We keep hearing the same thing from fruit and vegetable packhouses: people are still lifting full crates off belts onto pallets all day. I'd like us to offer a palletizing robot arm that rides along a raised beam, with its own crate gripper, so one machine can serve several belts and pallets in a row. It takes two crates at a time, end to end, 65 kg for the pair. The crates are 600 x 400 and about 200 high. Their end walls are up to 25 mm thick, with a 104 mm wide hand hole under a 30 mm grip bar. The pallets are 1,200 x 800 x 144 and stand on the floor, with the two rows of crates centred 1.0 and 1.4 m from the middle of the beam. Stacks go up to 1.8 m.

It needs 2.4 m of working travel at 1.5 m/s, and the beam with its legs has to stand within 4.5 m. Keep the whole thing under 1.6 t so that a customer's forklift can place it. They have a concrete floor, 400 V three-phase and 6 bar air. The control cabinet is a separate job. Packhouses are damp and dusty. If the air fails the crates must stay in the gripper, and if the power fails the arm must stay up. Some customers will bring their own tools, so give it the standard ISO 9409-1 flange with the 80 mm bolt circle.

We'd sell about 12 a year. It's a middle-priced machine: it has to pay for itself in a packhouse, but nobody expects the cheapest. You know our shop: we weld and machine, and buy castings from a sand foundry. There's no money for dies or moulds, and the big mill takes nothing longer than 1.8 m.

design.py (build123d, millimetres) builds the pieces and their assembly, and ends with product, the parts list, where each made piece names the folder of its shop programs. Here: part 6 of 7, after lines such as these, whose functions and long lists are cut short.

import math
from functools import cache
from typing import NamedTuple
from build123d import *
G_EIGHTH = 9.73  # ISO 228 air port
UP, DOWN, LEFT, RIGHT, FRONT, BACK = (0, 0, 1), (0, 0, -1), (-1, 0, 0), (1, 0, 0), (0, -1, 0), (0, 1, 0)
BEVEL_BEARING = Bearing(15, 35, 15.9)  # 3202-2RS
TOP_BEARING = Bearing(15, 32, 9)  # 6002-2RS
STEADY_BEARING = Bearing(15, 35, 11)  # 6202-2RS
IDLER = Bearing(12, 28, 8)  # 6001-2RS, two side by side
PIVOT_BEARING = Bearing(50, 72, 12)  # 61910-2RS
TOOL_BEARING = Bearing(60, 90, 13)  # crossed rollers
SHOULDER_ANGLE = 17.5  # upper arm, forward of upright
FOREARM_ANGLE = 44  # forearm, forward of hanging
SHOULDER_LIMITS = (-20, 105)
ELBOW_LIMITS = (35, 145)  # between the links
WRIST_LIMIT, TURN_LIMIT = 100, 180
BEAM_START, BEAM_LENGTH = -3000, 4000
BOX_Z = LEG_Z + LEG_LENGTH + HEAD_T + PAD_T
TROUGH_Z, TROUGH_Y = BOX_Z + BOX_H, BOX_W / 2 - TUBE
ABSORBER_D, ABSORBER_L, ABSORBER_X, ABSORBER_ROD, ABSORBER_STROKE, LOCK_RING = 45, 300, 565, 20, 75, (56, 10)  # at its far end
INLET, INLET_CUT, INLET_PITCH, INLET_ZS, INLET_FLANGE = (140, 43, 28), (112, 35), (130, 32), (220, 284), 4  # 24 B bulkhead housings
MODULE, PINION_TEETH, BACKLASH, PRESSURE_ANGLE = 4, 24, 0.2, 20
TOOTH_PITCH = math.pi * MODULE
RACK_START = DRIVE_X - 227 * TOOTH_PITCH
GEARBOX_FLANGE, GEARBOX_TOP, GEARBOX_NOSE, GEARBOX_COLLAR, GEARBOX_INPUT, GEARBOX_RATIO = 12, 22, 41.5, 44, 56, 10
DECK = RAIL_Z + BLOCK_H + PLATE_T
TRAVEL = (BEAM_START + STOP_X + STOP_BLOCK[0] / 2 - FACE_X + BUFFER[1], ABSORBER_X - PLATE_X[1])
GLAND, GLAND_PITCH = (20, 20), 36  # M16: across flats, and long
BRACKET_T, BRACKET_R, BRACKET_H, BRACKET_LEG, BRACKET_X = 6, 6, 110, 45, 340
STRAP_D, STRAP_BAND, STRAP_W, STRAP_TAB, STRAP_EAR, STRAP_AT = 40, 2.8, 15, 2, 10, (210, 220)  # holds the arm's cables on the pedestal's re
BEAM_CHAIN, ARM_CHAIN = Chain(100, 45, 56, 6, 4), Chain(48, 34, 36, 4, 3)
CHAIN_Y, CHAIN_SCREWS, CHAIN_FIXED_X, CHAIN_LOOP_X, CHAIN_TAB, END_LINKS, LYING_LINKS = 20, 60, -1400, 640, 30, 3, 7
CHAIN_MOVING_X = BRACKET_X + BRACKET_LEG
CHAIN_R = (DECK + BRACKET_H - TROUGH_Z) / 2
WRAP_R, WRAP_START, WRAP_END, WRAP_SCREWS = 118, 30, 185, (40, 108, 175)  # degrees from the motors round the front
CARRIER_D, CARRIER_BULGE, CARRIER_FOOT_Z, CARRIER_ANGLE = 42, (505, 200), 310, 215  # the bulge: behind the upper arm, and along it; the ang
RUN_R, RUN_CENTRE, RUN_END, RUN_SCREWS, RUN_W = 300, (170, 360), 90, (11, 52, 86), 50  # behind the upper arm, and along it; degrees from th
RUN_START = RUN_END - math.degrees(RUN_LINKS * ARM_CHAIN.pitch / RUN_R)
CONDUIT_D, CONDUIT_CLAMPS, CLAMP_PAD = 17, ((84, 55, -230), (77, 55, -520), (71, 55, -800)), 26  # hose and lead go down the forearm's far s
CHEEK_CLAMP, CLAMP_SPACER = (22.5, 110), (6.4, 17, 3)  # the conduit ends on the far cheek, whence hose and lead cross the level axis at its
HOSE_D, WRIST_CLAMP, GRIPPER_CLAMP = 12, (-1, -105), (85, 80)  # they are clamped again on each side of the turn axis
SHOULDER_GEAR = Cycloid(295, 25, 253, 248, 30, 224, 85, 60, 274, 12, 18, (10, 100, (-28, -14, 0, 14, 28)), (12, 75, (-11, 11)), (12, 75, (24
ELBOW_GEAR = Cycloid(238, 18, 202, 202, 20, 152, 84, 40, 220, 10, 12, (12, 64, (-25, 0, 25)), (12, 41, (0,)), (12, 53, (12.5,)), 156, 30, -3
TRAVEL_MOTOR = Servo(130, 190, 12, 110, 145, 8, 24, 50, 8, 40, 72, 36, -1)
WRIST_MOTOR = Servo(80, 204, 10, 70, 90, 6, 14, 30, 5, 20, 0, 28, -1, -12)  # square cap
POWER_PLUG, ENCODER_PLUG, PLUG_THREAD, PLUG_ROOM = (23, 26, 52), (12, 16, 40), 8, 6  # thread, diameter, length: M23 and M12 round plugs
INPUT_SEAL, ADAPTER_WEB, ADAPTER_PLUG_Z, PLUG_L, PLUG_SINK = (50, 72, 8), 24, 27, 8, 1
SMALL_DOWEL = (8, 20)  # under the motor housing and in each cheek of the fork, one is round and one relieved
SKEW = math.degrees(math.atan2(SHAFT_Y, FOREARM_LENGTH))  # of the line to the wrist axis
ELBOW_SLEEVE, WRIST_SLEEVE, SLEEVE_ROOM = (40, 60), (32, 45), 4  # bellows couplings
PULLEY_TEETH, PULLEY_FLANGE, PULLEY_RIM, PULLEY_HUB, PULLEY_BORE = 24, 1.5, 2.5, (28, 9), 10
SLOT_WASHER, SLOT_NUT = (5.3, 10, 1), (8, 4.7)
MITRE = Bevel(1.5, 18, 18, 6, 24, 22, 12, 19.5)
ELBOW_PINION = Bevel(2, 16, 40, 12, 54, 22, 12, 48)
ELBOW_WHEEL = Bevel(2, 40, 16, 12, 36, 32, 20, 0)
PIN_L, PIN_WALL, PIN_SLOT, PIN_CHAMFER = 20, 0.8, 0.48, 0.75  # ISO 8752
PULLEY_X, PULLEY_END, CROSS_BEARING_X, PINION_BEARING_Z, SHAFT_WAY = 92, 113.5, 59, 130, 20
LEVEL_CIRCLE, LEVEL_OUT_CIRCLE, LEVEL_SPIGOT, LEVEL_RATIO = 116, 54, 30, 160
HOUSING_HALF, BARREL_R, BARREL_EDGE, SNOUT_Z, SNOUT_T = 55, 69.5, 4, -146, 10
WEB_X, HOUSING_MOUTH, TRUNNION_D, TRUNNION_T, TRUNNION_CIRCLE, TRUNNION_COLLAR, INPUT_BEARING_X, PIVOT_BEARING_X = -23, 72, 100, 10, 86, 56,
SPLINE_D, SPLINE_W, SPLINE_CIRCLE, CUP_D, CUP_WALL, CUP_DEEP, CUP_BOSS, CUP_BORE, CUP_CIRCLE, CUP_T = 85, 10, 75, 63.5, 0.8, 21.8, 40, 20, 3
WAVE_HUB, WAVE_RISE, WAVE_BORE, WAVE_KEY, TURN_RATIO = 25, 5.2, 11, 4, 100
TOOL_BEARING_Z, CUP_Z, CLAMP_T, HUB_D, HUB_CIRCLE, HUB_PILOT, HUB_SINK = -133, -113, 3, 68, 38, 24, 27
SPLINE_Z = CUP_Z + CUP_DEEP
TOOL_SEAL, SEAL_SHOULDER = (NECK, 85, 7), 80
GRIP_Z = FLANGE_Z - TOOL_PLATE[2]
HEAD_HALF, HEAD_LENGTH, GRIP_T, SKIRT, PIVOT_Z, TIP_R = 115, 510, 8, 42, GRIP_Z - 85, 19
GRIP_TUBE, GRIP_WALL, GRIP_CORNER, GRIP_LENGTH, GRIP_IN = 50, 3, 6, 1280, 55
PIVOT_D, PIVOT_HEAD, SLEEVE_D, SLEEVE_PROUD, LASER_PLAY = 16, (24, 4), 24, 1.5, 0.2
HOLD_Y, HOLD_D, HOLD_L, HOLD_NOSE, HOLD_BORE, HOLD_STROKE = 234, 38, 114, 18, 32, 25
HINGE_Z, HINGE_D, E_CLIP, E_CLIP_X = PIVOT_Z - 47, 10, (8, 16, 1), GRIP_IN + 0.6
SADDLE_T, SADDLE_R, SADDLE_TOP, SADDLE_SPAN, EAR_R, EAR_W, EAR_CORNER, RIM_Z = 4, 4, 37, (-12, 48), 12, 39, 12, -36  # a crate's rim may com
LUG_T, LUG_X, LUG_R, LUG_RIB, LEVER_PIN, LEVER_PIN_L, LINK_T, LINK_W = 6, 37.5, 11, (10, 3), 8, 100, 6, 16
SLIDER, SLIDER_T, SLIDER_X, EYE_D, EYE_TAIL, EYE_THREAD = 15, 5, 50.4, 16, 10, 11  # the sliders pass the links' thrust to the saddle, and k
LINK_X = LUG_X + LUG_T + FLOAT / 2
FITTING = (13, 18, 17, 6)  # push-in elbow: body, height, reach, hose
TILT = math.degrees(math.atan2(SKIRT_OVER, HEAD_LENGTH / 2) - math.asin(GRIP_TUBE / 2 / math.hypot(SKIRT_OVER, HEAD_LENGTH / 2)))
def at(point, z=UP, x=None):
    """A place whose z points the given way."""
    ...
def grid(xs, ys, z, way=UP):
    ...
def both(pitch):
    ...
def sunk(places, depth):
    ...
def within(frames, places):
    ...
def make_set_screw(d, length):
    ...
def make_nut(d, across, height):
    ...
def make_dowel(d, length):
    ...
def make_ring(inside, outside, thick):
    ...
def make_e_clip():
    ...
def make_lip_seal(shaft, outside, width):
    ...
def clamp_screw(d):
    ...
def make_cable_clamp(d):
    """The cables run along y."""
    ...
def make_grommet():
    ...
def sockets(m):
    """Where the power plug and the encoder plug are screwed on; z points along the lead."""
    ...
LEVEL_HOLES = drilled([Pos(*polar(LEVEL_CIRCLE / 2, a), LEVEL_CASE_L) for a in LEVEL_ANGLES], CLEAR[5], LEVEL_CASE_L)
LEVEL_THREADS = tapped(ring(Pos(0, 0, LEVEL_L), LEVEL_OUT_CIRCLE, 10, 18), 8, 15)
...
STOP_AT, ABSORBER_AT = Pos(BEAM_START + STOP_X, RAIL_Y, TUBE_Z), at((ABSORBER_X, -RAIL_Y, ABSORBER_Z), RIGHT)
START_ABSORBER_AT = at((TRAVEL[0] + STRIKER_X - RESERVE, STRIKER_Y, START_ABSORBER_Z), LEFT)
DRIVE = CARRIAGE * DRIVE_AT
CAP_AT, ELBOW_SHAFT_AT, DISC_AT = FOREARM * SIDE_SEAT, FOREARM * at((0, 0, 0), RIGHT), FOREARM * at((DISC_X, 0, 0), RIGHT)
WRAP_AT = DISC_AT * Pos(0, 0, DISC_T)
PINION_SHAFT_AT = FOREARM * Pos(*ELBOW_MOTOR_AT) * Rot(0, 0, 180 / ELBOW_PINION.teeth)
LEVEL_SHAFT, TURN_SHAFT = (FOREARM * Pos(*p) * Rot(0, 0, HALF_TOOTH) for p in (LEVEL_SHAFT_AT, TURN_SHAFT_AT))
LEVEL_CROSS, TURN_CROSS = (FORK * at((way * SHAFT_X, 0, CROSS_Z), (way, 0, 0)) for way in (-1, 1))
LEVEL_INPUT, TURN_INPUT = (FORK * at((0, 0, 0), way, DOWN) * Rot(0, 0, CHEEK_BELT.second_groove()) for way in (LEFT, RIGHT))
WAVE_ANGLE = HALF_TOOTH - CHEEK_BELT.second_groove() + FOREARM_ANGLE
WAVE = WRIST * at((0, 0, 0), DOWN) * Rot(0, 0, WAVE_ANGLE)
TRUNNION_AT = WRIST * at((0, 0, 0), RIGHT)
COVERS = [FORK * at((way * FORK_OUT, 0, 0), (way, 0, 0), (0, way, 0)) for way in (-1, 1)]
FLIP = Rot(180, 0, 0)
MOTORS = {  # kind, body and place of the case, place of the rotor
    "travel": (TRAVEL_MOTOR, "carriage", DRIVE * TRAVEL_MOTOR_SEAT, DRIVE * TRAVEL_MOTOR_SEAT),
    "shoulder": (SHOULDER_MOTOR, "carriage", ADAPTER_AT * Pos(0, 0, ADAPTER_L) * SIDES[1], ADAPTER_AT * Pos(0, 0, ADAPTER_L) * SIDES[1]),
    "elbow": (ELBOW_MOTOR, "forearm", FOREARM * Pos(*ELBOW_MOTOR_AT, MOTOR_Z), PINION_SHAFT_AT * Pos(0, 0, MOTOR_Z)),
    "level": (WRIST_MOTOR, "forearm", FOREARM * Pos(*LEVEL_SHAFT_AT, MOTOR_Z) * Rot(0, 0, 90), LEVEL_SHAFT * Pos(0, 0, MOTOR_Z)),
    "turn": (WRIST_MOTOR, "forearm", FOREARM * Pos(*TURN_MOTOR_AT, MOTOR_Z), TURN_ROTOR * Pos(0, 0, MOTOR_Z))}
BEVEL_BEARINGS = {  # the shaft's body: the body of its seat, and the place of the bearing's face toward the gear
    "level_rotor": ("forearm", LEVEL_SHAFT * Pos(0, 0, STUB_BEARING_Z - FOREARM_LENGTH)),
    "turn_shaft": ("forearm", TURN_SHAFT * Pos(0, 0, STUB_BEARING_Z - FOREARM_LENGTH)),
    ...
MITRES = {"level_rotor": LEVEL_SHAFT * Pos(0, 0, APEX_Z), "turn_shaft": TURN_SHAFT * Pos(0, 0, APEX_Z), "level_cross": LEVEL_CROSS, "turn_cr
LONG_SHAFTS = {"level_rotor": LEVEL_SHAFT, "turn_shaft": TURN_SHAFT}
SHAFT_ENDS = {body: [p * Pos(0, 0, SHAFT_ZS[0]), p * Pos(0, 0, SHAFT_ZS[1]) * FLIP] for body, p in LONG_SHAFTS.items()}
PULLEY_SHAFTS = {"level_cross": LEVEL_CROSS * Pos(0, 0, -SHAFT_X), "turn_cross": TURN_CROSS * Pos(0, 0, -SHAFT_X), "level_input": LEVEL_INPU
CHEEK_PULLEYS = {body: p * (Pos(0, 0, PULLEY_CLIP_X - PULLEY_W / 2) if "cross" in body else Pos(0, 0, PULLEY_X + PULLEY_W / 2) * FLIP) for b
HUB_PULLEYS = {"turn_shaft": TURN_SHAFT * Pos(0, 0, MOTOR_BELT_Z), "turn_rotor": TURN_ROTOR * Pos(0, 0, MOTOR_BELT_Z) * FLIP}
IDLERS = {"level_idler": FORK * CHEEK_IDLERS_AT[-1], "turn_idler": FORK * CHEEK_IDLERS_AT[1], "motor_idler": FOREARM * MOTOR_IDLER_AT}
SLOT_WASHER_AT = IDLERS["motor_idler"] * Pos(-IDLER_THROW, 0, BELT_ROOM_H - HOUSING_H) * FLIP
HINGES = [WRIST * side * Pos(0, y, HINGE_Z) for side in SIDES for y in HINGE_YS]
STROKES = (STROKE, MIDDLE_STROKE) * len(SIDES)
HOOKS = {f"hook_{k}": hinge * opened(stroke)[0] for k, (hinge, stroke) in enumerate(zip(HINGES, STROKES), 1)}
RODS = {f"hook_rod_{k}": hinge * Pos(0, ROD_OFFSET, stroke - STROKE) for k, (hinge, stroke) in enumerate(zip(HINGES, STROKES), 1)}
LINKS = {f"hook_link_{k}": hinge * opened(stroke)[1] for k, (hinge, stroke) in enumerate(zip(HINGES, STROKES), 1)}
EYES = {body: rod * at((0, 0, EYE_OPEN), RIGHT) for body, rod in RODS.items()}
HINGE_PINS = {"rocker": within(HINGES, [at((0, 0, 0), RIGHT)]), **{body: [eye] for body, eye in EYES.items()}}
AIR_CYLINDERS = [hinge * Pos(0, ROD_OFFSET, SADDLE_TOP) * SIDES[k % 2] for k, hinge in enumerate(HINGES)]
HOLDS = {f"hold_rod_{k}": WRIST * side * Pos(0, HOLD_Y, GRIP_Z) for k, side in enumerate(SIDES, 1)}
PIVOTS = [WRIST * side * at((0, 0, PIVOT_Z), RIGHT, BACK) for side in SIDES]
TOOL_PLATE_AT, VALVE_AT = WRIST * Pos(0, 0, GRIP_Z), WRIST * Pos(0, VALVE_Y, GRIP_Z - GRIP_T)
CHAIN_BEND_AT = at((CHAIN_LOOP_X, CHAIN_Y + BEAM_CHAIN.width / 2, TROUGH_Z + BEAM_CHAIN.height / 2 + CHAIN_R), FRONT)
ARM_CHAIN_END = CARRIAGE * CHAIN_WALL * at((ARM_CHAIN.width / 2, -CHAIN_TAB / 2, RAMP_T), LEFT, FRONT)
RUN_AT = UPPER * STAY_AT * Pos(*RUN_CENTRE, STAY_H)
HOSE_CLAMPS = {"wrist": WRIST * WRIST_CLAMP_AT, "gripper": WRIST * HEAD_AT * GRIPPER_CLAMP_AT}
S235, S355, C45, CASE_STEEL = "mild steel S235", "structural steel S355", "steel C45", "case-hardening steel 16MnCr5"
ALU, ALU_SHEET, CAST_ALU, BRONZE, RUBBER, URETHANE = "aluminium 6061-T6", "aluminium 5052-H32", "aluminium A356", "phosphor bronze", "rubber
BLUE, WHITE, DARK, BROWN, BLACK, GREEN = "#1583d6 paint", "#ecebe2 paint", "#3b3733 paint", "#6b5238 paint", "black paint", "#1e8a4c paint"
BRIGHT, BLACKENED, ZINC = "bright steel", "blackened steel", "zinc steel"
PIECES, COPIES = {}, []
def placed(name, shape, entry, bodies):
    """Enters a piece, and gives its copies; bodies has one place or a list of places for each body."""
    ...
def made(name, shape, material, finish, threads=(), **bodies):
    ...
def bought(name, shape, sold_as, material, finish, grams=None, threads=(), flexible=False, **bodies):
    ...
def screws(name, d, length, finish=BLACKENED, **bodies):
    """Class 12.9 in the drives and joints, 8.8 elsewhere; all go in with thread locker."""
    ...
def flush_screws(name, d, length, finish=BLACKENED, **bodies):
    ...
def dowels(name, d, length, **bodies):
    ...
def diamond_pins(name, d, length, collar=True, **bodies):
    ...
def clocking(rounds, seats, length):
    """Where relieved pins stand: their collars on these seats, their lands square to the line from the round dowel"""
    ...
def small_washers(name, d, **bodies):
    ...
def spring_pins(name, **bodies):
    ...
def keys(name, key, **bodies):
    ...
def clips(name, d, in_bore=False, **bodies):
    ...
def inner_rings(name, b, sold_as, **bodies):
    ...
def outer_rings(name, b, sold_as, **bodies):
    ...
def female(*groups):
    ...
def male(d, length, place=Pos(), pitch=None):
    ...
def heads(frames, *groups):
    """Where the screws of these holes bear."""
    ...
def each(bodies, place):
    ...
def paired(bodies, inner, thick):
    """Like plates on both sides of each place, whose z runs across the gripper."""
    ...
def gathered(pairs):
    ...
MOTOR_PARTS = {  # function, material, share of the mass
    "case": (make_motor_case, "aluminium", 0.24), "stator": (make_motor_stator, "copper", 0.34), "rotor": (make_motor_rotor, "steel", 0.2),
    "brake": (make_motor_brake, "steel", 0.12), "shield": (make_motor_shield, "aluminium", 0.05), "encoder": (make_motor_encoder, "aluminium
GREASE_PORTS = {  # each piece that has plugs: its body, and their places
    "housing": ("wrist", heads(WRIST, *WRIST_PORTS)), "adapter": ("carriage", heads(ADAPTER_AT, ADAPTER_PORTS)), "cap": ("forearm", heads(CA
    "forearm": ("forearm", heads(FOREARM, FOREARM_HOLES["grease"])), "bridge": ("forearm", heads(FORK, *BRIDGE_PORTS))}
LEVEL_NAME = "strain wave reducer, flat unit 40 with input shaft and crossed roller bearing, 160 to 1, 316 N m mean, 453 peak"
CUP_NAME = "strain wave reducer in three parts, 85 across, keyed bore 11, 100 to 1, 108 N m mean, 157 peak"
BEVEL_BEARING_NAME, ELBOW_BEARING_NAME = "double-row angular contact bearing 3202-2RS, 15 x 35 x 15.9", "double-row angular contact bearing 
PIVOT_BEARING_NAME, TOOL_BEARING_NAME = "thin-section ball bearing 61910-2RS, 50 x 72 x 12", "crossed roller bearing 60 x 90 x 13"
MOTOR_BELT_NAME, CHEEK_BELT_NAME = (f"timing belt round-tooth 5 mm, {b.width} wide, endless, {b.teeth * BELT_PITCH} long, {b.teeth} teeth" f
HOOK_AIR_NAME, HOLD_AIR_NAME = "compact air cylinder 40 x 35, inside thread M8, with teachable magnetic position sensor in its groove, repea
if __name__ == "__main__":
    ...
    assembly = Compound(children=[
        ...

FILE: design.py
        *bought("Clamp spacer", make_ring(*CLAMP_SPACER), "thick washer DIN 7349 M6, 6.4 x 17 x 3", "steel", ZINC, forearm=heads(FORK, CHEEK_HOLES[1]["clamp"])),  # Clamp spacer
        *screws("Cheek clamp screw", 6, 16, ZINC, forearm=FORK * CHEEK_CLAMP_AT * clamp_screw(CONDUIT_D) * Pos(0, 0, STRAP_TAB)),  # Cheek clamp screw
        *bought("Hose clamp", make_cable_clamp(HOSE_D), "cable clamp 12, rubber-lined steel band 15 wide, M6", "steel", ZINC, 12, **HOSE_CLAMPS),  # Hose clamp
        *screws("Hose clamp screw", 6, 10, ZINC, **each(HOSE_CLAMPS, clamp_screw(HOSE_D) * Pos(0, 0, STRAP_TAB))),  # Hose clamp screw
        *screws("Cable clamp screw", 6, 10, ZINC, carriage=sunk(heads(CARRIAGE, PEDESTAL_HOLES["clamp"]), -STRAP_TAB), forearm=sunk(heads(FOREARM, FOREARM_HOLES["conduit"]), -STRAP_TAB)),  # Cable clamp screw

        *bought("Wrist coupling", make_coupling(*WRIST_SLEEVE, WRIST_MOTOR, LEVEL_STUB_KEY), "bellows coupling 10 N m, bore 14 keyed, 32 x 45", "aluminium", "aluminium", 70, level_rotor=LEVEL_SHAFT * Pos(0, 0, SLEEVE_Z - WRIST_SLEEVE[1])),  # Wrist coupling
        *bought("Motor pulley", make_pulley(hub=True), "timing pulley round-tooth 5 mm, 24 teeth, one flange, hub, bore 14 keyed", "aluminium", "aluminium", threads=female(HUB_THREAD), **HUB_PULLEYS),  # Motor pulley
        *placed("Pulley set screw", make_set_screw(4, 6), {"bought": "ISO4026 M4x6"}, each(HUB_PULLEYS, HUB_THREAD.places[0] * Pos(0, 0, 6 - (PULLEY_HUB[0] - WRIST_MOTOR.shaft) / 2))),  # Pulley set screw
        *bought("Motor belt", make_belt(MOTOR_BELT), MOTOR_BELT_NAME, "rubber", "black rubber", 11, flexible=True, forearm=FOREARM * MOTOR_BELT_AT),  # Motor belt
        *small_washers("Idler washer", IDLER.bore, forearm=[*IDLERS.values()]),  # Idler washer
        *made("Idler bush", make_idler_bush(), C45, BLACKENED, forearm=[*IDLERS.values()]),  # Idler bush
        *inner_rings("Idler inner ring", IDLER, "BEARING 6001", forearm=within([*IDLERS.values()], IDLER_PAIR)),  # Idler inner ring
        *outer_rings("Idler outer ring", IDLER, "BEARING 6001", **{body: within(place, IDLER_PAIR) for body, place in IDLERS.items()}),  # Idler outer ring
        *flush_screws("Cheek idler screw", 5, 30, forearm=heads([*IDLERS.values()], IDLER_HOLE)[:2]),  # Cheek idler screw
        *flush_screws("Motor idler screw", 5, 40, forearm=heads(IDLERS["motor_idler"], IDLER_HOLE)),  # Motor idler screw
        *placed("Slot washer", make_ring(*SLOT_WASHER), {"bought": "ISO7089 M5", "finish": ZINC}, {"forearm": SLOT_WASHER_AT}),  # Slot washer
        *placed("Slot nut", make_nut(5, *SLOT_NUT), {"bought": "ISO4032 M5", "finish": ZINC}, {"forearm": SLOT_WASHER_AT * Pos(0, 0, SLOT_WASHER[2])}),  # Slot nut
        *made("Level stub", make_level_stub(), C45, BRIGHT, level_rotor=LEVEL_SHAFT),  # Level stub
        *keys("Level stub key", LEVEL_STUB_KEY, level_rotor=LEVEL_SHAFT),  # Level stub key
        *made("Turn stub", make_turn_stub(), C45, BRIGHT, turn_shaft=TURN_SHAFT),  # Turn stub
        *keys("Turn stub key", TURN_STUB_KEY, turn_shaft=TURN_SHAFT),  # Turn stub key
        *inner_rings("Top bearing inner ring", TOP_BEARING, "BEARING 6002", **each(LONG_SHAFTS, Pos(0, 0, TOP_BEARING_Z))),  # Top bearing inner ring
        *outer_rings("Top bearing outer ring", TOP_BEARING, "BEARING 6002", forearm=sunk(LONG_SHAFTS.values(), -TOP_BEARING_Z)),  # Top bearing outer ring
        *clips("Top circlip", TOP_BEARING.bore, turn_shaft=TURN_SHAFT * Pos(0, 0, TOP_CLIP_Z)),  # Top circlip
        *made("Long shaft", make_long_shaft(), S355, BLACKENED, **LONG_SHAFTS),  # Long shaft
        *made("Shaft end", make_shaft_end(), S355, BLACKENED, **SHAFT_ENDS),  # Shaft end
        *spring_pins("Shaft pin", **{body: heads(ends, SHAFT_END_PIN) for body, ends in SHAFT_ENDS.items()}),  # Shaft pin
        *made("Lower stub", make_lower_stub(), C45, BRIGHT, **each(LONG_SHAFTS, Pos(0, 0, APEX_Z))),  # Lower stub
        *clips("Steady circlip", STEADY_BEARING.bore, **each(LONG_SHAFTS, Pos(0, 0, STEADY_Z) * FLIP)),  # Steady circlip
        *clips("Steady bore circlip", STEADY_BEARING.outside, True, forearm=within([*LONG_SHAFTS.values()], [Pos(0, 0, STEADY_Z) * FLIP])),  # Steady bore circlip
        *inner_rings("Steady bearing inner ring", STEADY_BEARING, "BEARING 6202", **each(LONG_SHAFTS, Pos(0, 0, STEADY_Z))),  # Steady bearing inner ring
        *outer_rings("Steady bearing outer ring", STEADY_BEARING, "BEARING 6202", forearm=sunk(LONG_SHAFTS.values(), -STEADY_Z)),  # Steady bearing outer ring
        *bought("Mitre gear", make_bevel(MITRE), "spiral mitre gear module 1.5, 18 teeth, hardened, bore 12", "hardened steel", BRIGHT, **MITRES),  # Mitre gear
        *spring_pins("Gear pin", elbow_rotor=PINION_SHAFT_AT * at((0, PIN_L / 2, ELBOW_PINION.pin), BACK), **each(MITRES, at((0, PIN_L / 2, MITRE.pin), BACK))),  # Gear pin
        *inner_rings("Bevel bearing inner ring", BEVEL_BEARING, BEVEL_BEARING_NAME, **{body: p for body, (_, p) in BEVEL_BEARINGS.items()}),  # Bevel bearing inner ring
        *outer_rings("Bevel bearing outer ring", BEVEL_BEARING, BEVEL_BEARING_NAME, **gathered(BEVEL_BEARINGS.values())),  # Bevel bearing outer ring
        *clips("Bevel shaft circlip", BEVEL_BEARING.bore, **{body: p * Pos(0, 0, BEVEL_BEARING.width) for body, (_, p) in BEVEL_BEARINGS.items()}),  # Bevel shaft circlip
        *clips("Bevel bore circlip", BEVEL_BEARING.outside, True, **gathered((seat, p * Pos(0, 0, BEVEL_BEARING.width)) for seat, p in BEVEL_BEARINGS.values())),  # Bevel bore circlip
        *made("Wrist bridge", make_wrist_bridge(), ALU, WHITE, forearm=FORK),  # Wrist bridge
        *flush_screws("Upper spigot screw", 6, 25, forearm=heads(FOREARM, FOREARM_HOLES["spigot"])[:4]),  # Upper spigot screw
        *flush_screws("Side spigot screw", 6, 20, forearm=heads(FOREARM, FOREARM_HOLES["spigot"])[4:8]),  # Side spigot screw
        *flush_screws("Lower spigot screw", 6, 25, ZINC, forearm=heads(FOREARM, FOREARM_HOLES["spigot"])[8:]),  # Lower spigot screw
        *made("Near cheek", make_near_cheek(), ALU, WHITE, forearm=FORK),  # Near cheek
        *made("Far cheek", make_far_cheek(), ALU, WHITE, forearm=FORK),  # Far cheek
        *dowels("Fork dowel", *SMALL_DOWEL, forearm=sunk(heads(FORK, BRIDGE_HOLES["dowels"]), SMALL_DOWEL[1] / 2)),  # Fork dowel
        *diamond_pins("Fork diamond pin", *SMALL_DOWEL, forearm=clocking(heads(FORK, BRIDGE_HOLES["dowels"]), heads(FORK, BRIDGE_HOLES["diamond pins"]), SMALL_DOWEL[1])),  # Fork diamond pin
        *screws("Fork screw", 8, 180, forearm=heads(FORK, CHEEK_HOLES[1]["fork screws"])),  # Fork screw
        *made("Cross shaft", make_cross_shaft(), C45, BRIGHT, level_cross=LEVEL_CROSS, turn_cross=TURN_CROSS),  # Cross shaft
        *keys("Pulley key", PULLEY_KEY, **PULLEY_SHAFTS),  # Pulley key
        *bought("Cheek pulley", make_pulley(), "timing pulley round-tooth 5 mm, 24 teeth, for 15 wide, one flange, bore 10 keyed", "steel", BLACKENED, **CHEEK_PULLEYS),  # Cheek pulley
        *clips("Pulley circlip", PULLEY_BORE, **each(PULLEY_SHAFTS, Pos(0, 0, PULLEY_CLIP_X))),  # Pulley circlip
        *bought("Cheek belt", make_belt(CHEEK_BELT), CHEEK_BELT_NAME, "rubber", "black rubber", 17.6, flexible=True, forearm=within(FORK, CHEEK_BELTS_AT.values())),  # Cheek belt
        *made("Belt cover", make_belt_cover(), ALU_SHEET, BLUE, forearm=COVERS),  # Belt cover
        *flush_screws("Cover screw", 3, 8, forearm=heads(COVERS, COVER_HOLES)),  # Cover screw
        *bought("Level reducer case", make_level_case(), LEVEL_NAME, "steel", BLACKENED, 1700, forearm=FORK * LEVEL_SEAT),  # Level reducer case
        *bought("Level reducer output", make_level_output(), LEVEL_NAME, "steel", BRIGHT, 1300, female(LEVEL_THREADS), wrist=WRIST * LEVEL_SEAT),  # Level reducer output
        *bought("Level reducer input", make_level_input(), LEVEL_NAME, "steel", BRIGHT, 600, level_input=LEVEL_INPUT),  # Level reducer input
        *screws("Level case screw", 5, 50, forearm=heads(FORK * LEVEL_SEAT, LEVEL_HOLES)),  # Level case screw
        *screws("Level output screw", 8, 25, wrist=heads(WRIST, WRIST_HOLES["level unit"])),  # Level output screw
        *made("Wrist housing", make_wrist_housing(), ALU, WHITE, wrist=WRIST),  # Wrist housing
        *bought("Grease plug", make_set_screw(G_EIGHTH, PLUG_L), "taper screw plug DIN906 R1/8, steel, hexagon socket 5", "steel", ZINC, 3.6, male(G_EIGHTH, -PLUG_L), **gathered((body, p) for body, ports in GREASE_PORTS.values() for p in sunk(ports, PLUG_SINK))),  # Grease plug
        *made("Trunnion", make_trunnion(), C45, BLACKENED, wrist=TRUNNION_AT),  # Trunnion
        *screws("Trunnion screw", 5, 16, wrist=heads(TRUNNION_AT, TRUNNION_HOLES)),  # Trunnion screw
        *inner_rings("Pivot bearing inner ring", PIVOT_BEARING, PIVOT_BEARING_NAME, wrist=TRUNNION_AT * Pos(0, 0, PIVOT_BEARING_X)),  # Pivot bearing inner ring
        *outer_rings("Pivot bearing outer ring", PIVOT_BEARING, PIVOT_BEARING_NAME, forearm=TRUNNION_AT * Pos(0, 0, PIVOT_BEARING_X)),  # Pivot bearing outer ring
        *made("Input shaft", make_input_shaft(), C45, BRIGHT, turn_input=TURN_INPUT),  # Input shaft
        *made("Wave shaft", make_wave_shaft(), C45, BRIGHT, wave_shaft=WAVE),  # Wave shaft
        *keys("Wave shaft key", WAVE_SHAFT_KEY, wave_shaft=WAVE),  # Wave shaft key

        *clips("Wave circlip", WAVE_BORE, wave_shaft=WAVE * Pos(0, 0, -SPLINE_Z)),  # Wave circlip
        *bought("Turn reducer wave generator", make_wave_generator(), CUP_NAME, "bearing steel", BRIGHT, 126, wave_shaft=WRIST * Rot(0, 0, -WAVE_ANGLE)),  # Turn reducer wave generator
        *bought("Turn reducer circular spline", make_circular_spline(), CUP_NAME, "cast iron", "grey steel", 210, wrist=WRIST),  # Turn reducer circular spline
        *bought("Turn reducer flexspline", make_flexspline(), CUP_NAME, "alloy steel", BRIGHT, 84, gripper=WRIST),  # Turn reducer flexspline
        *screws("Spline screw", 4, 16, wrist=heads(WRIST, SPLINE_HOLES)),  # Spline screw
        *made("Clamp ring", make_clamp_ring(), C45, BLACKENED, gripper=WRIST * Pos(0, 0, CUP_Z + CUP_T)),  # Clamp ring
        *screws("Cup screw", 6, 16, gripper=heads(WRIST * Pos(0, 0, CUP_Z + CUP_T), CLAMP_RING_HOLES)),  # Cup screw
        *made("Output hub", make_output_hub(), C45, BRIGHT, gripper=WRIST),  # Output hub
        *inner_rings("Tool bearing inner ring", TOOL_BEARING, TOOL_BEARING_NAME, gripper=WRIST * Pos(0, 0, TOOL_BEARING_Z)),  # Tool bearing inner ring
        *outer_rings("Tool bearing outer ring", TOOL_BEARING, TOOL_BEARING_NAME, wrist=WRIST * Pos(0, 0, TOOL_BEARING_Z)),  # Tool bearing outer ring
        *made("Seal plate", make_seal_plate(), ALU, WHITE, wrist=WRIST),  # Seal plate
        *bought("Tool seal", make_lip_seal(*TOOL_SEAL), "rotary shaft seal 70 x 85 x 7, type A, nbr", "rubber NBR", "black rubber", 22, wrist=WRIST * Pos(0, 0, SNOUT_Z)),  # Tool seal
        *screws("Seal plate screw", 5, 16, wrist=heads(WRIST, SEAL_PLATE_HOLES)),  # Seal plate screw
        *made("Tool flange", make_tool_flange(), C45, BRIGHT, gripper=WRIST),  # Tool flange
        *screws("Flange screw", 5, 25, gripper=heads(WRIST, TOOL_FLANGE_HOLES["hub"])),  # Flange screw

        *made("Tool plate", make_tool_plate(), S355, DARK, gripper=TOOL_PLATE_AT),  # Tool plate
        *dowels("Gripper dowel", 8, 24, gripper=WRIST * HEAD_AT * HEAD_HOLES["dowel"].places[0] * FLIP),  # Gripper dowel
        *flush_screws("Tool plate screw", 8, 20, gripper=heads(TOOL_PLATE_AT, TOOL_PLATE_HOLES["flange"])),  # Tool plate screw
        *made("Gripper plate", make_gripper_plate(), S355, DARK, gripper=WRIST * HEAD_AT),  # Gripper plate
        *flush_screws("Gripper screw", 8, 16, gripper=heads(TOOL_PLATE_AT, TOOL_PLATE_HOLES["gripper"])),  # Gripper screw
        *made("Gripper cheek", make_gripper_cheek(), S355, DARK, gripper=sunk(PIVOTS, GRIP_T - HEAD_HALF)),  # Gripper cheek
        *made("End strip", make_end_strip(), S355, DARK, gripper=[WRIST * side * at((0, HEAD_LENGTH / 2, GRIP_Z - (GRIP_T + SKIRT) / 2), FRONT) for side in SIDES]),  # End strip
        *made("Pivot pin", make_pivot_pin(), C45, BLACKENED, gripper=PIVOTS),  # Pivot pin
        *clips("Pivot circlip", PIVOT_D, gripper=[p * Pos(0, 0, PIVOT_CLIP_X) * FLIP for p in PIVOTS]),  # Pivot circlip
        *bought("Hold cylinder", make_hold_cylinder(), HOLD_AIR_NAME, "aluminium", "aluminium", 330, male(22, -HOLD_NOSE) + female(HOLD_PORTS), gripper=[*HOLDS.values()]),  # Hold cylinder
        *bought("Hold cylinder rod", make_hold_rod(), HOLD_AIR_NAME, "stainless steel", "stainless steel", 110, **HOLDS),  # Hold cylinder rod
        *bought("Valve block", make_valve_block(), "valve block 24 V, two 5/2 valves with check valves and regulator, for 6 mm hose", "aluminium", "aluminium", 420, gripper=VALVE_AT),  # Valve block
        *screws("Valve screw", 5, 35, gripper=heads(VALVE_AT, VALVE_HOLES)),  # Valve screw
        *bought("Grommet", make_grommet(), "rubber grommet for a 20 mm hole, 20 x 14, 8 mm panel", RUBBER, "black rubber", gripper=WRIST * HEAD_AT * GROMMET_AT),  # Grommet
        *made("Gripper tube", make_gripper_tube(), S355, DARK, rocker=sunk(PIVOTS, -GRIP_IN - GRIP_TUBE / 2)),  # Gripper tube
        *made("Gripper tie", make_gripper_tie(), S355, DARK, rocker=within(WRIST, grid([0], both(2 * HOLD_Y), PIVOT_Z))),  # Gripper tie
        *made("Pivot sleeve", make_pivot_sleeve(), S355, DARK, rocker=sunk(PIVOTS, SLEEVE_PROUD - GRIP_IN)),  # Pivot sleeve
        *made("Saddle", make_saddle(), S235, DARK, rocker=HINGES[::2]),  # Saddle
        *made("Middle saddle", make_middle_saddle(), S235, DARK, rocker=HINGES[1::2]),  # Middle saddle
        *made("Hinge pin", make_hinge_pin(), C45, BLACKENED, **HINGE_PINS),  # Hinge pin
        *placed("Hinge clip", make_e_clip(), {"bought": "DIN6799 8"}, {body: within(pins, [end * Pos(0, 0, E_CLIP_X) for end in (Pos(), FLIP)]) for body, pins in HINGE_PINS.items()}),  # Hinge clip
        *bought("Hook cylinder", make_hook_cylinder(), HOOK_AIR_NAME, "aluminium", "aluminium", 430, female(AIR_THREADS, AIR_PORTS), rocker=AIR_CYLINDERS),  # Hook cylinder
        *bought("Hook cylinder rod", make_hook_rod(), HOOK_AIR_NAME, "stainless steel", "stainless steel", 100, female(ROD_THREAD), **each(RODS, Pos(0, 0, SADDLE_TOP))),  # Hook cylinder rod
        *screws("Cylinder screw", 6, 16, rocker=within(HINGES, SADDLE_SCREWS)),  # Cylinder screw
        *bought("Air elbow", make_air_elbow(), "push-in elbow G1/8 for 6 mm hose", "brass", "nickel", 14, male(G_EIGHTH, 1 - FITTING[3]), rocker=heads(AIR_CYLINDERS, AIR_PORTS), gripper=[p * HOLD_PORTS.places[1] * Rot(0, 0, -90) for p in HOLDS.values()]),  # Air elbow
        *made("Rod eye", make_rod_eye(), C45, BLACKENED, male(8, EYE_THREAD - 2, Pos(0, 0, EYE_NECK + 2)), **each(RODS, Pos(0, 0, EYE_OPEN))),  # Rod eye
        *made("Slider", make_slider(), BRONZE, "bronze", **paired(EYES, SLIDER_X, SLIDER_T)),  # Slider
        *made("Toggle link", make_toggle_link(), BRONZE, "bronze", **paired(LINKS, LINK_X, LINK_T)),  # Toggle link
        *bought("Lever pin", make_dowel(LEVER_PIN, LEVER_PIN_L), "hardened dowel pin 8 m6 x 100, steel, ISO 8734", "hardened steel", BRIGHT, **each(HOOKS, at((-LEVER_PIN_L / 2, *LEVER_SHUT), RIGHT))),  # Lever pin
        *made("Hook plate", make_hook_plate(), S235, BROWN, **dict([*HOOKS.items()][::2])),  # Hook plate
        *made("Middle hook plate", make_middle_hook_plate(), S235, BROWN, **dict([*HOOKS.items()][1::2])),  # Middle hook plate
        *made("Hook lug", make_hook_lug(), S355, BROWN, **paired(each(HOOKS, at((0, 0, 0), RIGHT, BACK)), LUG_X, LUG_T)),  # Hook lug
    ])

    def named(*names, on=None):
        """The copies of these pieces, or only those on some bodies."""
        return [copy for name in names for copy, body, _ in COPIES if copy.rpartition("-")[0] == name and (on is None or body in on.split())]

    def one(name, on=None):
        return named(name, on=on)[0]

    PLACE = {copy: p for copy, _, p in COPIES}

    def heading(frame, way=UP):
        return tuple(round(v, 6) for v in (frame * Pos(*way)).position - frame.position)

    def put(copies, way=UP, travel=300):
        return [{"put": copies, "from": way, "travel": travel}]

    def along(copies, travel=60, way=UP):
        """Each copy comes in along an axis of its own, as a screw does."""
        return [step for h, alike in gathered((heading(PLACE[c], way), c) for c in copies).items() for step in put(alike, h, travel)]

    def group(name, steps, way, travel):
        return [{"group": name, "steps": steps}, *put([f"@{name}"], way, travel)]

    def under_hood(copies, rise):
        return [{"put": copies, "path": [(0, 0, rise), (500, 0, 0)]}]

    def sideways(pair, ways):
        return [step for copy, way in zip(pair, ways) for step in along([copy], 10, way)]

    def blade(body):
        return named("Hook plate", "Middle hook plate", on=body)

    def first(copies):
        return [{"put": copies}]

    def wound(copies):
        """An endless belt is laid over one pulley, and the second pulley is slid into it"""
        return [{"put": [c], "in_place": "wound"} for c in copies]

    def poured(copies):
        return [{"put": [c], "in_place": "poured"} for c in copies]

    def plugged_up(piece):
        owners = [name for name, (_, ports) in GREASE_PORTS.items() for _ in ports]
        return along([plug for plug, owner in zip(named("Grease plug"), owners) if owner == piece], 20)

    def spindle_bearing(k):
        return put([named("Spindle bearing inner ring")[k], named("Spindle bearing outer ring")[k]], REAR, 80)

    def servo(kind, axis):
        k = int(axis == "turn")
        return [named(f"{kind} motor {part}")[k] for part in MOTOR_PARTS]

    def keyed_servo(kind, axis):
        return first(servo(kind, axis)) + along(named(f"{kind} motor key", on=f"{axis}_rotor"))

    def cartridge(body, shaft, k):
        """A shaft with its mitre gear and bearing."""
        return (first([one(shaft, body)]) + along([one("Mitre gear", body)], 30, DOWN) + along([one("Gear pin", body)], 30)
                + put([one("Bevel bearing inner ring", body), named("Bevel bearing outer ring")[k]], heading(MITRES[body]), 160) + along([one("Bevel shaft circlip", body)], 160)
                + along(named("Pulley key", "Wave shaft key", on=body), 20))

    def idler(body, screw):
        k = [*IDLERS].index(body)
        bearings = zip(named("Idler inner ring")[2 * k:], named("Idler outer ring", on=body))
        steps = [*first([named("Idler bush")[k]]), *(step for rings in bearings for step in along(rings, 30, DOWN)), *along([named("Idler washer")[k]], 10, DOWN)]
        return group(body, steps, heading(IDLERS[body]), 50) + along([screw], 50)

    def cartridge_in(body, shaft):
        k = [*BEVEL_BEARINGS].index(body)
        return group(body, cartridge(body, shaft, k), heading(MITRES[body]), 220) + along([named("Bevel bore circlip")[k]], 220)

    REAR, TIP = heading(FOREARM), heading(FOREARM, DOWN)
    order = [
        *first(named("Sole")), *put(named("Foot")), *along(named("Foot cap")), *put(named("Leg")), *put(named("Leg head")),
        *group("beam", [*first(named("Beam box")), *put(named("Chain guide", "Packing")), *put(named("Front rail tube", "Rear rail tube")),
                        *put(named("Rack ledge", "Switch flag")), *put(named("Beam pad"), DOWN), *along(named("End plate", "Connector plate")), *put(named("Absorber block"))], UP, 500),
        *along(named("Leg washer")), *along(named("Leg screw")), *along(named("Base connector")), *along(named("Connector screw")),
        *along(named("Earth tag", on="frame"), 20), *along(named("Earth screw", on="frame"), 20),
        *poured(named("Seat bed")), *put(named("Rail seat")), *along(named("Jack screw")), *put(named("Rail")), *along(named("Rail screw")), *poured(named("Rack bed")), *put(named("Rack")), *along(named("Rack screw")), *put(named("Beam chain bend")),
        *put(named("Lock ring")[3:]), *put(named("Start absorber", "Start absorber rod"), RIGHT, 150), *along(named("Lock ring")[2:3], 110),
        *put(named("Runner block"), LEFT, 3500), *group("carriage", [*first(named("Carriage plate")), *put(named("Striker"), DOWN, 30), *along(named("Striker screw")),
                                                                   *along(named("Pedestal dowel", "Datum dowel", "Mesh cam")), *along(named("Pedestal diamond pin"), way=DOWN), *along(named("Mesh cam screw"))], UP, 150),
        *along(named("Block screw")), *put(named("Pedestal"), UP, 100), *along(named("Pedestal washer"), 20), *along(named("Pedestal screw"), 70),
        *along(named("Buffer")), *group("rear stop", [*first(named("Shoulder stop")), *along(named("Stop dowel"), 30, DOWN)], LEFT, 60), *along(named("Shoulder stop screw"), 80), *along(named("Arm buffer"), 20),
        *along(named("Earth tag", on="carriage"), 20), *along(named("Earth screw", on="carriage"), 20),
        *put(named("Stop block")), *along(named("Stop screw"), 140), *along(named("Proximity switch"), 90),
        *put(named("Shock absorber", "Shock absorber rod"), RIGHT, 550), *along(named("Lock ring")[:2], 200),
        *put(named("Shoulder reducer case", "Shoulder reducer carrier"), LEFT), *along(named("Shoulder case screw")),
        *group("adapter", [*first(named("Motor adapter")), *put(named("Input seal"), RIGHT, 30), *plugged_up("adapter")], RIGHT, 500), *along(named("Adapter screw"), 500),
        {"group": "travel drive", "steps": [
            *first(named("Travel gearbox case", "Travel gearbox output", "Travel gearbox input")), *along(named("Pinion key")), *put(named("Pinion"), DOWN, 80), *along(named("End washer")), *along(named("End screw"))]},
        *under_hood(["@travel drive"], 170), *(step for screw in named("Gearbox screw") for step in under_hood([screw], 170)),
        {"group": "travel motor", "steps": keyed_servo("Travel", "travel")}, *under_hood(["@travel motor"], TRAVEL_MOTOR.shaft_l + 2),
        *(step for screw in named("Travel motor screw") for step in under_hood([screw], 290)),
        *put(named("Junction box", "Chain bracket")), *along(named("Deck screw"), 140), *put(named("Beam chain end")), *along(named("Beam chain screw"), 80),
        *group("shoulder motor", [*keyed_servo("Shoulder", "shoulder"), *put(named("Shoulder reducer input gear"), LEFT, 70), *along(named("Gear set screw"), 15)], RIGHT, 500), *along(named("Shoulder motor screw"), 500),
        *put(named("Arm dowel")[:1], LEFT, 30), *put(named("Upper arm"), LEFT), *along(named("Outer washer", "Arm washer"), 30), *along(named("Shoulder outer screw", "Shoulder inner screw"), 80),
        *group("forearm", [
            *first(named("Forearm")), *plugged_up("forearm"), *along(named("Elbow seal")[:1], 50),
            *group("elbow reducer", [
                *first(named("Elbow reducer case", "Elbow reducer carrier")), *put(named("Arm dowel")[1:], LEFT, 30),
                *group("reducer cover", [*first(named("Reducer cover")), *put(named("Elbow seal")[1:], RIGHT, 30), *along(named("Hub bearing inner ring", "Hub bearing outer ring"), 30), *along(named("Hub circlip"), 30),
                                         *along(named("Cover O-ring"), 10)], RIGHT, 40),
                *along(named("Reducer cover screw"))], LEFT, 300),
            *along(named("Elbow case screw")),
            *group("elbow cap", [
                *first(named("Elbow shaft")), *along(named("Input gear key", "Bevel wheel key")), *along(named("Elbow reducer input gear")), *along(named("Input gear screw")),
                *put(named("Elbow bevel wheel"), RIGHT, 70), *put(named("Shim ring"), RIGHT, 50), *put(named("Elbow cap"), RIGHT, 70), *put(named("Elbow bearing inner ring", "Elbow bearing outer ring"), RIGHT, 50),
                *along([one("Shaft nut")]), *along([one("Clip shim")]), *along([one("Elbow bore circlip")]), *along(named("Sealing cap")), *plugged_up("cap")], RIGHT, 300),
            *along(named("Cable disc")), *along(named("Cap screw")),
            *group("elbow pinion", [
                *first(named("Pinion shaft")), *put(named("Elbow bevel pinion"), TIP, 40), *along(named("Gear pin", on="elbow_rotor"), 30), *put(named("Pinion shim"), REAR, 80),
                *spindle_bearing(0), *along(named("Inner spacer", "Outer spacer"), 80), *spindle_bearing(1), *along(named("Shaft nut", on="elbow_rotor")), *along(named("Pinion shaft key"))], REAR, 130),
            *along(named("Clip shim")[1:]), *along(named("Elbow bore circlip")[1:]), *along(named("Elbow coupling")),
            *group("wrist", [
                *first(named("Wrist bridge")), *plugged_up("bridge"), *cartridge_in("level_rotor", "Lower stub"), *cartridge_in("turn_shaft", "Lower stub"),
                *put(named("Steady circlip", "Steady bore circlip"), REAR, 60), *put(named("Steady bearing inner ring", "Steady bearing outer ring"), REAR, 60), *along(named("Fork dowel")), *along(named("Fork diamond pin"), way=DOWN),
                *group("near side", [
                    *first(named("Near cheek")), *group("level unit", [*first(named("Level reducer case", "Level reducer output", "Level reducer input")), *along(named("Pulley key", on="level_input"), 20)], RIGHT, 120), *along(named("Level case screw"), 70),
                    *put(named("Wrist housing"), RIGHT, 60), *along(named("Level output screw"), 100),
                    *group("trunnion", [*first(named("Trunnion")), *cartridge_in("turn_input", "Input shaft")], RIGHT, 80),
                    *along(named("Trunnion screw"))], LEFT, 260),
                *group("far side", [*first(named("Far cheek")), *put(named("Pivot bearing inner ring", "Pivot bearing outer ring"), LEFT, 30)], RIGHT, 100),
                *along(named("Fork screw"), 220), *cartridge_in("level_cross", "Cross shaft"), *cartridge_in("turn_cross", "Cross shaft"),
                *along(named("Cheek pulley")[:2]), *wound(named("Cheek belt")), *along(named("Cheek pulley")[2:], 60, DOWN), *along(named("Pulley circlip")),
                *idler("level_idler", "Cheek idler screw-1"), *idler("turn_idler", "Cheek idler screw-2"), *along(named("Belt cover")), *along(named("Cover screw")),
                *cartridge_in("wave_shaft", "Wave shaft"),
                *put(named("Turn reducer wave generator", "Turn reducer circular spline"), DOWN, 100), *along(named("Wave circlip"), 100), *along(named("Spline screw"), 80),
                *group("tool hub", [*first(named("Output hub")), *put(named("Tool bearing inner ring", "Tool bearing outer ring"), DOWN, 30), *put(named("Turn reducer flexspline"), UP, 30),
                                    *along(named("Clamp ring")), *along(named("Cup screw"))], DOWN, 80),
                *put(named("Seal plate"), DOWN, 30), *put(named("Tool seal"), DOWN, 30), *along(named("Seal plate screw")), *put(named("Tool flange"), DOWN, 60), *along(named("Flange screw")), *plugged_up("housing"),
                *(step for body in LONG_SHAFTS for step in group(f"{body} tube", [*first([one("Long shaft", body)]), *along(named("Shaft end", on=body), 30, DOWN)], REAR, 60)),
                *along(named("Level stub", "Turn stub")), *along(named("Shaft pin"), 25)], TIP, 1200),
            *along(named("Upper spigot screw", "Side spigot screw", "Lower spigot screw")),
            *put(named("Top bearing inner ring", "Top bearing outer ring"), REAR, 60), *along(named("Top circlip")), *along(named("Level stub key", "Turn stub key"), 12), *along(named("Wrist coupling")),
            *along(named("Motor pulley", on="turn_shaft")), *along(named("Pulley set screw", on="turn_shaft"), 10), *wound(named("Motor belt")),
            *along(named("Housing dowel")), *along(named("Housing diamond pin"), way=DOWN),
            *group("motor housing", [*first(named("Motor housing")), *idler("motor_idler", "Motor idler screw-1"), *along(named("Slot washer"), 15), *along(named("Slot nut"), 15)], REAR, 80), *along(named("Housing screw"), 70),
            *put(named("Elbow stop"), LEFT, 60), *along(named("Elbow stop screw")), *along(named("Stop pad"), 10),
            *group("elbow motor", keyed_servo("Elbow", "elbow"), REAR, 100), *group("level motor", keyed_servo("Wrist", "level"), REAR, 320),
            *group("turn motor", [*keyed_servo("Wrist", "turn"), *along(named("Motor pulley", on="turn_rotor")), *along(named("Pulley set screw", on="turn_rotor"), 10)], REAR, 320),
            *along(named("Arm motor screw"), 240)], RIGHT, 500),
        *along(named("Elbow output screw"), 110), *along(named("Arm chain bracket")), *along(named("Arm bracket screw")), *along(named("Elbow chain", "Arm chain run")), *along(named("Arm chain screw"), 80),
        *along(named("Chain saddle")), *put(named("Arm chain end"), BACK), *along(named("Chain foot screw")),
        *along(named("Clamp spacer")), *along(named("Cable clamp", "Conduit clamp")), *along(named("Cable clamp screw", "Cheek clamp screw")), *along(named("Power plug", "Encoder plug"), 15),
        *group("tool plate", [*first(named("Tool plate")), *along(named("Gripper dowel"))], DOWN, 60), *along(named("Tool plate screw")),
        *group("gripper head", [*first(named("Gripper plate")), *put(named("Gripper cheek"), DOWN, 100), *put(named("End strip"), DOWN, 100),
                                *put(named("Valve block"), DOWN, 100), *along(named("Valve screw")), *along(named("Grommet"), 20)], DOWN, 200),
        *along(named("Gripper screw"), 30), *along(named("Hose clamp"), 20), *along(named("Hose clamp screw"), 20), *put(named("Hold cylinder", "Hold cylinder rod"), UP, 70), *along(named("Air elbow", on="gripper"), 20),
        *group("rocker", [
            *first(named("Gripper tube")), *put(named("Gripper tie")), *along(named("Pivot sleeve"), 70), *put(named("Saddle", "Middle saddle"), DOWN, 100),
            *(step for k, (hook, link, rod) in enumerate(zip(HOOKS, LINKS, RODS)) for step in (
                *group(rod, [*first([named("Hook cylinder")[k], one("Hook cylinder rod", rod)]), *put([one("Rod eye", rod)], DOWN, 30), *along(named("Air elbow")[2 * k:2 * k + 2], 20)], UP, 100),
                *along(named("Cylinder screw")[4 * k:4 * k + 4]),
                *group(hook, [*first(blade(hook)), *put(named("Hook lug", on=hook), heading(HOOKS[hook], BACK), 60), *along([one("Lever pin", hook)], 110), *sideways(named("Toggle link", on=link), (UP, DOWN))], DOWN, 100))),
            *along(named("Hinge pin"), 260), *(step for rod in RODS for step in sideways(named("Slider", on=rod), (UP, DOWN))), *along(named("Hinge clip"), 15, LEFT)], DOWN, 200),
        *along(named("Pivot pin"), 90), *along(named("Pivot circlip"), 10)]

    def hinge(body, on, place, **more):
        return {"name": body, "type": "hinge", "on": on, "moves": body, "at": place.position, "axis": heading(place), **more}

    def slide(body, on, place, stroke, **more):
        return {"name": body, "type": "slide", "on": on, "moves": body, "at": place.position, "axis": heading(place), "range": stroke, **more}

    def meshed(follows, drive, ratio, pieces, **more):
        return {"follows": follows, "drive": drive, "ratio": ratio, "between": pieces, **more}

    ACROSS = at((0, 0, 0), RIGHT)
    INCLUDED = SHOULDER_ANGLE + FOREARM_ANGLE - SKEW
    joints = [
        slide("carriage", "frame", CARRIAGE * ACROSS, TRAVEL, name="travel"),
        hinge("upper_arm", "carriage", UPPER * ACROSS, name="shoulder", range=[a - SHOULDER_ANGLE for a in SHOULDER_LIMITS]),
        hinge("forearm", "upper_arm", FOREARM * ACROSS, name="elbow", range=[INCLUDED - a for a in reversed(ELBOW_LIMITS)]),
        hinge("wrist", "forearm", WRIST * ACROSS, name="level", range=[a - FOREARM_ANGLE for a in both(2 * WRIST_LIMIT)]),
        hinge("gripper", "wrist", WRIST * Pos(0, 0, TOOL_BEARING_Z), name="turn", range=both(2 * TURN_LIMIT)),
        hinge("travel_pinion", "carriage", DRIVE), hinge("travel_rotor", "carriage", MOTORS["travel"][3]), hinge("shoulder_rotor", "carriage", MOTORS["shoulder"][3]),
        hinge("elbow_shaft", "forearm", CAP_AT), hinge("elbow_rotor", "forearm", MOTORS["elbow"][3]),
        hinge("level_input", "forearm", LEVEL_INPUT * Pos(0, 0, PULLEY_X)), hinge("turn_rotor", "forearm", MOTORS["turn"][3]),
        *(hinge(body, seat, place) for body, (seat, place) in BEVEL_BEARINGS.items()), *(hinge(body, "forearm", place * Pos(0, 0, IDLER_Z)) for body, place in IDLERS.items()),
        slide("absorber_rod", "frame", ABSORBER_AT, (0, ABSORBER_STROKE)), slide("start_rod", "frame", START_ABSORBER_AT, (0, ABSORBER_STROKE)),
        slide("chain_bend", "frame", Pos(CHAIN_BEND_AT.position) * ACROSS, [end / 2 for end in TRAVEL], lifts_off=True),
        hinge("rocker", "gripper", PIVOTS[0], range=both(2 * TILT), holds_by="load"),  # two air cylinders hold it level, and only a knock or a crate that stands high tilts it
        *(slide(body, "gripper", place, (0, HOLD_STROKE)) for body, place in HOLDS.items()),
        *(slide(body, "rocker", place * Pos(0, 0, SADDLE_TOP) * FLIP, (0, stroke)) for (body, place), stroke in zip(RODS.items(), STROKES)),
        *(hinge(body, "rocker", place * ACROSS) for body, place in HOOKS.items()),
        *(hinge(body, rod, eye) for body, (rod, eye) in zip(LINKS, EYES.items()))]

    couples = [
        meshed("travel_pinion", "travel", -360 / (PINION_TEETH * TOOTH_PITCH), ["Pinion-1", "Rack-1"]),
        {"follows": "chain_bend", "drive": "travel", "ratio": 1 / 2, "cable": True},
        meshed("travel_rotor", "travel_pinion", GEARBOX_RATIO, named("Travel gearbox input", "Travel gearbox output"), unit=True),
        meshed("shoulder_rotor", "shoulder", SHOULDER_GEAR.ratio, named("Shoulder reducer input gear", "Shoulder reducer carrier"), unit=True),
        meshed("elbow_shaft", "elbow", -ELBOW_GEAR.ratio, named("Elbow reducer input gear", "Elbow reducer carrier"), unit=True),
        meshed("elbow_rotor", "elbow_shaft", -ELBOW_WHEEL.teeth / ELBOW_PINION.teeth, named("Elbow bevel pinion", "Elbow bevel wheel")),
        meshed("level_input", "level", LEVEL_RATIO, named("Level reducer input", "Level reducer output"), unit=True),
        meshed("level_cross", "level_input", 1, named("Cheek pulley", on="level_input level_cross"), belt="Cheek belt-1"),
        meshed("level_rotor", "level_cross", -1, [one("Mitre gear", "level_rotor"), one("Mitre gear", "level_cross")]),
        meshed("wave_shaft", "turn", TURN_RATIO, named("Turn reducer wave generator", "Turn reducer flexspline"), unit=True),
        meshed("turn_input", "wave_shaft", -1, [one("Mitre gear", "turn_input"), one("Mitre gear", "wave_shaft")]),
        meshed("turn_cross", "turn_input", 1, named("Cheek pulley", on="turn_input turn_cross"), belt="Cheek belt-2"),
        meshed("turn_shaft", "turn_cross", -1, [one("Mitre gear", "turn_shaft"), one("Mitre gear", "turn_cross")]),
        meshed("turn_rotor", "turn_shaft", 1, named("Motor pulley"), belt="Motor belt-1"),
        *({"follows": body, "drive": drive, "between": [one("Idler outer ring", body), *named("Cheek pulley", "Motor pulley", on=drive)], "belt": belt, "crossed": body != "motor_idler"}
          for body, drive, belt in zip(IDLERS, ("level_input", "turn_input", "turn_shaft"), named("Cheek belt", "Motor belt")))]

    def welds(name, *others):
        """Each copy is welded to the nearest copy of each other piece."""
        return [[a, min(named(other), key=lambda b: (PLACE[a].position - PLACE[b].position).length), "weld"] for a in named(name) for other in others]

    def fits(name, other, how="press"):
        return [[a, b, how] for a, b, _ in welds(name, other)]

    # The welds are MAG fillets, those of the long shafts TIG seams; the packings, and so the beam, are stitched.
    joins = [
        *welds("Sole", "Foot"), *welds("Foot cap", "Foot"), *welds("Leg", "Foot", "Leg head"), *welds("Beam pad", "Beam box"), *welds("Chain guide", "Beam box"),
        *welds("Packing", "Beam box"), *([a, ("Front rail tube-1", "Rear rail tube-1")[k % 2], "weld"] for name in ("Packing", "Absorber block") for k, a in enumerate(named(name))),
        *welds("Rack ledge", "Front rail tube"), *welds("Switch flag", "Rear rail tube"),
        *fits("Seat bed", "Rail seat", "glue"), *([bed, ("Front rail tube-1", "Rear rail tube-1")[k % 2], "glue"] for k, bed in enumerate(named("Seat bed"))), *fits("Rack bed", "Rack ledge", "glue"),
        *([end, one("Long shaft", body), "weld"] for body in LONG_SHAFTS for end in named("Shaft end", on=body)),
        *(join for plate in ("End plate", "Connector plate") for join in welds(plate, "Beam box", "Front rail tube", "Rear rail tube")),
        *welds("Gripper cheek", "Gripper plate"), *welds("End strip", "Gripper plate"), *welds("Pivot sleeve", "Gripper tube"),
        *([a, tube, "weld"] for a in named("Gripper tie", "Saddle", "Middle saddle") for tube in named("Gripper tube")),
        *([lug, *blade(hook), "weld"] for hook in HOOKS for lug in named("Hook lug", on=hook)),
        *([dowel, carrier, "press"] for dowel, carrier in zip(named("Arm dowel"), named("Shoulder reducer carrier", "Elbow reducer carrier"))),
        *([pad, block, "glue"] for pad, block in zip(named("Stop pad"), named("Elbow stop", "Forearm"))),
        *fits("Pedestal dowel", "Carriage plate"), *fits("Datum dowel", "Carriage plate"), *fits("Housing dowel", "Forearm"), *fits("Fork dowel", "Wrist bridge"), *fits("Gripper dowel", "Tool plate"), *fits("Grommet", "Gripper plate", "snap"),
        *fits("Pedestal diamond pin", "Carriage plate"), *fits("Housing diamond pin", "Forearm"), *fits("Fork diamond pin", "Wrist bridge"),
        *fits("Pivot bearing outer ring", "Far cheek"), *fits("Top bearing outer ring", "Forearm"), *fits("Hub bearing outer ring", "Reducer cover"), *fits("Stop dowel", "Shoulder stop"),
        *fits("Input seal", "Motor adapter"), ["Elbow seal-1", "Forearm-1", "press"], ["Elbow seal-2", "Reducer cover-1", "press"], *fits("Tool seal", "Seal plate"), *fits("Sealing cap", "Elbow cap"),
        *([one("Lever pin", hook), lug, "press"] for hook in HOOKS for lug in named("Hook lug", on=hook)),
        *([slider, one("Hinge pin", rod), "press"] for rod in RODS for slider in named("Slider", on=rod)),
        *fits("Shaft pin", "Shaft end"), *([one("Gear pin", body), one("Mitre gear", body), "press"] for body in MITRES), [one("Gear pin", "elbow_rotor"), "Elbow bevel pinion-1", "press"]]

    def cable(d, finish, *stations):
        """A station is a body and a place whose z points along the cable."""
        return {"d": d, "finish": finish, "through": [[body, place.position, heading(place)] for body, place in stations]}

    def via(body, frame, *points):
        return [(body, frame * Plane(origin=point, z_dir=way).location) for point, way in points]

    def lane(stations, x, y=0):
        return [(body, place * Pos(x, y)) for body, place in stations]

    def plugged(axis, k):
        m, body, case, _ = MOTORS[axis]
        return body, case * sockets(m)[k] * Pos(0, 0, (POWER_PLUG, ENCODER_PLUG)[k][2]) * FLIP

    def on_disc(angle):
        return "forearm", WRAP_AT * Rot(0, 0, angle) * at((WRAP_R, 0, ARM_CHAIN.width / 2), FRONT, UP)

    def on_deck(*points):
        return via("carriage", CARRIAGE, *points)

    def gland(place, inward=False):
        return "carriage", CARRIAGE * JUNCTION_PLACE * place * Pos(0, 0, GLAND[1]) * Rot(180 * inward, 0, 0)

    LOW, HIGH, STUB = TROUGH_Z + BEAM_CHAIN.height / 2, DECK + BRACKET_H + BEAM_CHAIN.height / 2, END_LINKS * BEAM_CHAIN.pitch
    LOOP = [("frame", at((CHAIN_FIXED_X + STUB, CHAIN_Y, LOW), RIGHT, BACK)),
            *(("chain_bend", Pos(CHAIN_LOOP_X, CHAIN_Y, LOW + CHAIN_R) * Rot(0, -a, 0) * at((0, 0, -CHAIN_R), RIGHT, BACK)) for a in range(0, 181, 45)),
            ("carriage", at((CHAIN_MOVING_X + STUB, CHAIN_Y, HIGH), LEFT, BACK))]
    TRUNK = [("frame", at((CHAIN_FIXED_X - 2 * CHAIN_TAB, CHAIN_Y, LOW), RIGHT, BACK)), *LOOP, ("carriage", at((CHAIN_MOVING_X - CHAIN_TAB, CHAIN_Y, HIGH), LEFT, BACK))]
    LAYERS, LANES = (-6, 8), (dict(zip(("earth", *MOTORS), (-38, -27, -13, 1, 13, 25))), dict(zip(("control", "air", *MOTORS), (-26, -15, -4, 5, 14, 23, 32))))  # power, signals
    WRAP = [on_disc(WRAP_END + (WRAP_START - WRAP_END) * k / 4) for k in range(5)]
    FOOT = ARM_CHAIN_END * at((0, ARM_CHAIN.height / 2, ARM_CHAIN.width / 2), RIGHT, DOWN)
    RUN = [("upper_arm", RUN_AT * Rot(0, 0, RUN_START + (RUN_END - RUN_START) * k / 3) * at((RUN_R, 0, ARM_CHAIN.width / 2), BACK, UP)) for k in range(4)]
    CARRIER = [("carriage", FOOT * Pos(0, 0, END_LINKS * ARM_CHAIN.pitch)), ("upper_arm", UPPER * Pos(FOOT.position.X, *CARRIER_BULGE)), *RUN, on_disc(CARRIER_ANGLE)]
    ARM_LANES = {  # power, encoder: place in the carrier, and the way from the disc to the plug
        "elbow": (((1, -6), []), ((3, 6), [((165, -15, 250), UP), ((175, 0, 360), UP)])),
        "level": (((12, -6), [((130, 40, 170), (-1, 3, 3)), ((40, 100, 195), LEFT)]), ((-4, 6), [((140, 50, 200), (-1, 2, 2)), ((30, 150, 290), (-2, 1, 2)), ((-30, 160, 360), UP)])),
        "turn": (((-10, -6), [((120, -62, 170), (-3, 0, 4)), ((70, -60, 200), LEFT)]), ((-11, 6), [((135, -66, 250), UP)]))}

    def along_the_beam(k, name):
        """From the power (0) or signal (1) connector to the chain's moving end; the signals pass beside the absorber."""
        x = LANES[k][name]
        y = 0.8 * x - 30 if k else CHAIN_Y + x
        return [*via("frame", Pos(0, y), ((BEAM_START + INLET_FLANGE, 0, BOX_Z + INLET_ZS[k]), RIGHT), ((RACK_START, 0, LOW + LAYERS[k]), RIGHT)), *lane(TRUNK, x, LAYERS[k])]

    def up_the_arm(x, y):
        strap = CARRIAGE * STRAP_WALL * at((0, 0, STRAP_D / 2 + STRAP_BAND), BACK, LEFT)
        round_rim = CARRIAGE * at((300, 150, STRAP_AT[1] + 15), BACK, UP)
        return lane([*(("carriage", p) for p in (round_rim, strap, FOOT)), *CARRIER], x, y)

    def clamped(body, place, d, way, side):
        return [(body, place * at((way * side, y, d / 2 + STRAP_BAND), (0, way, 0))) for y in both(way * STRAP_W)]

    def conduit(side=0):
        return [*(station for p in CLAMPS_AT for station in clamped("forearm", FOREARM * p, CONDUIT_D, 1, side)), *clamped("forearm", FORK * CHEEK_CLAMP_AT, CONDUIT_D, -1, side)]
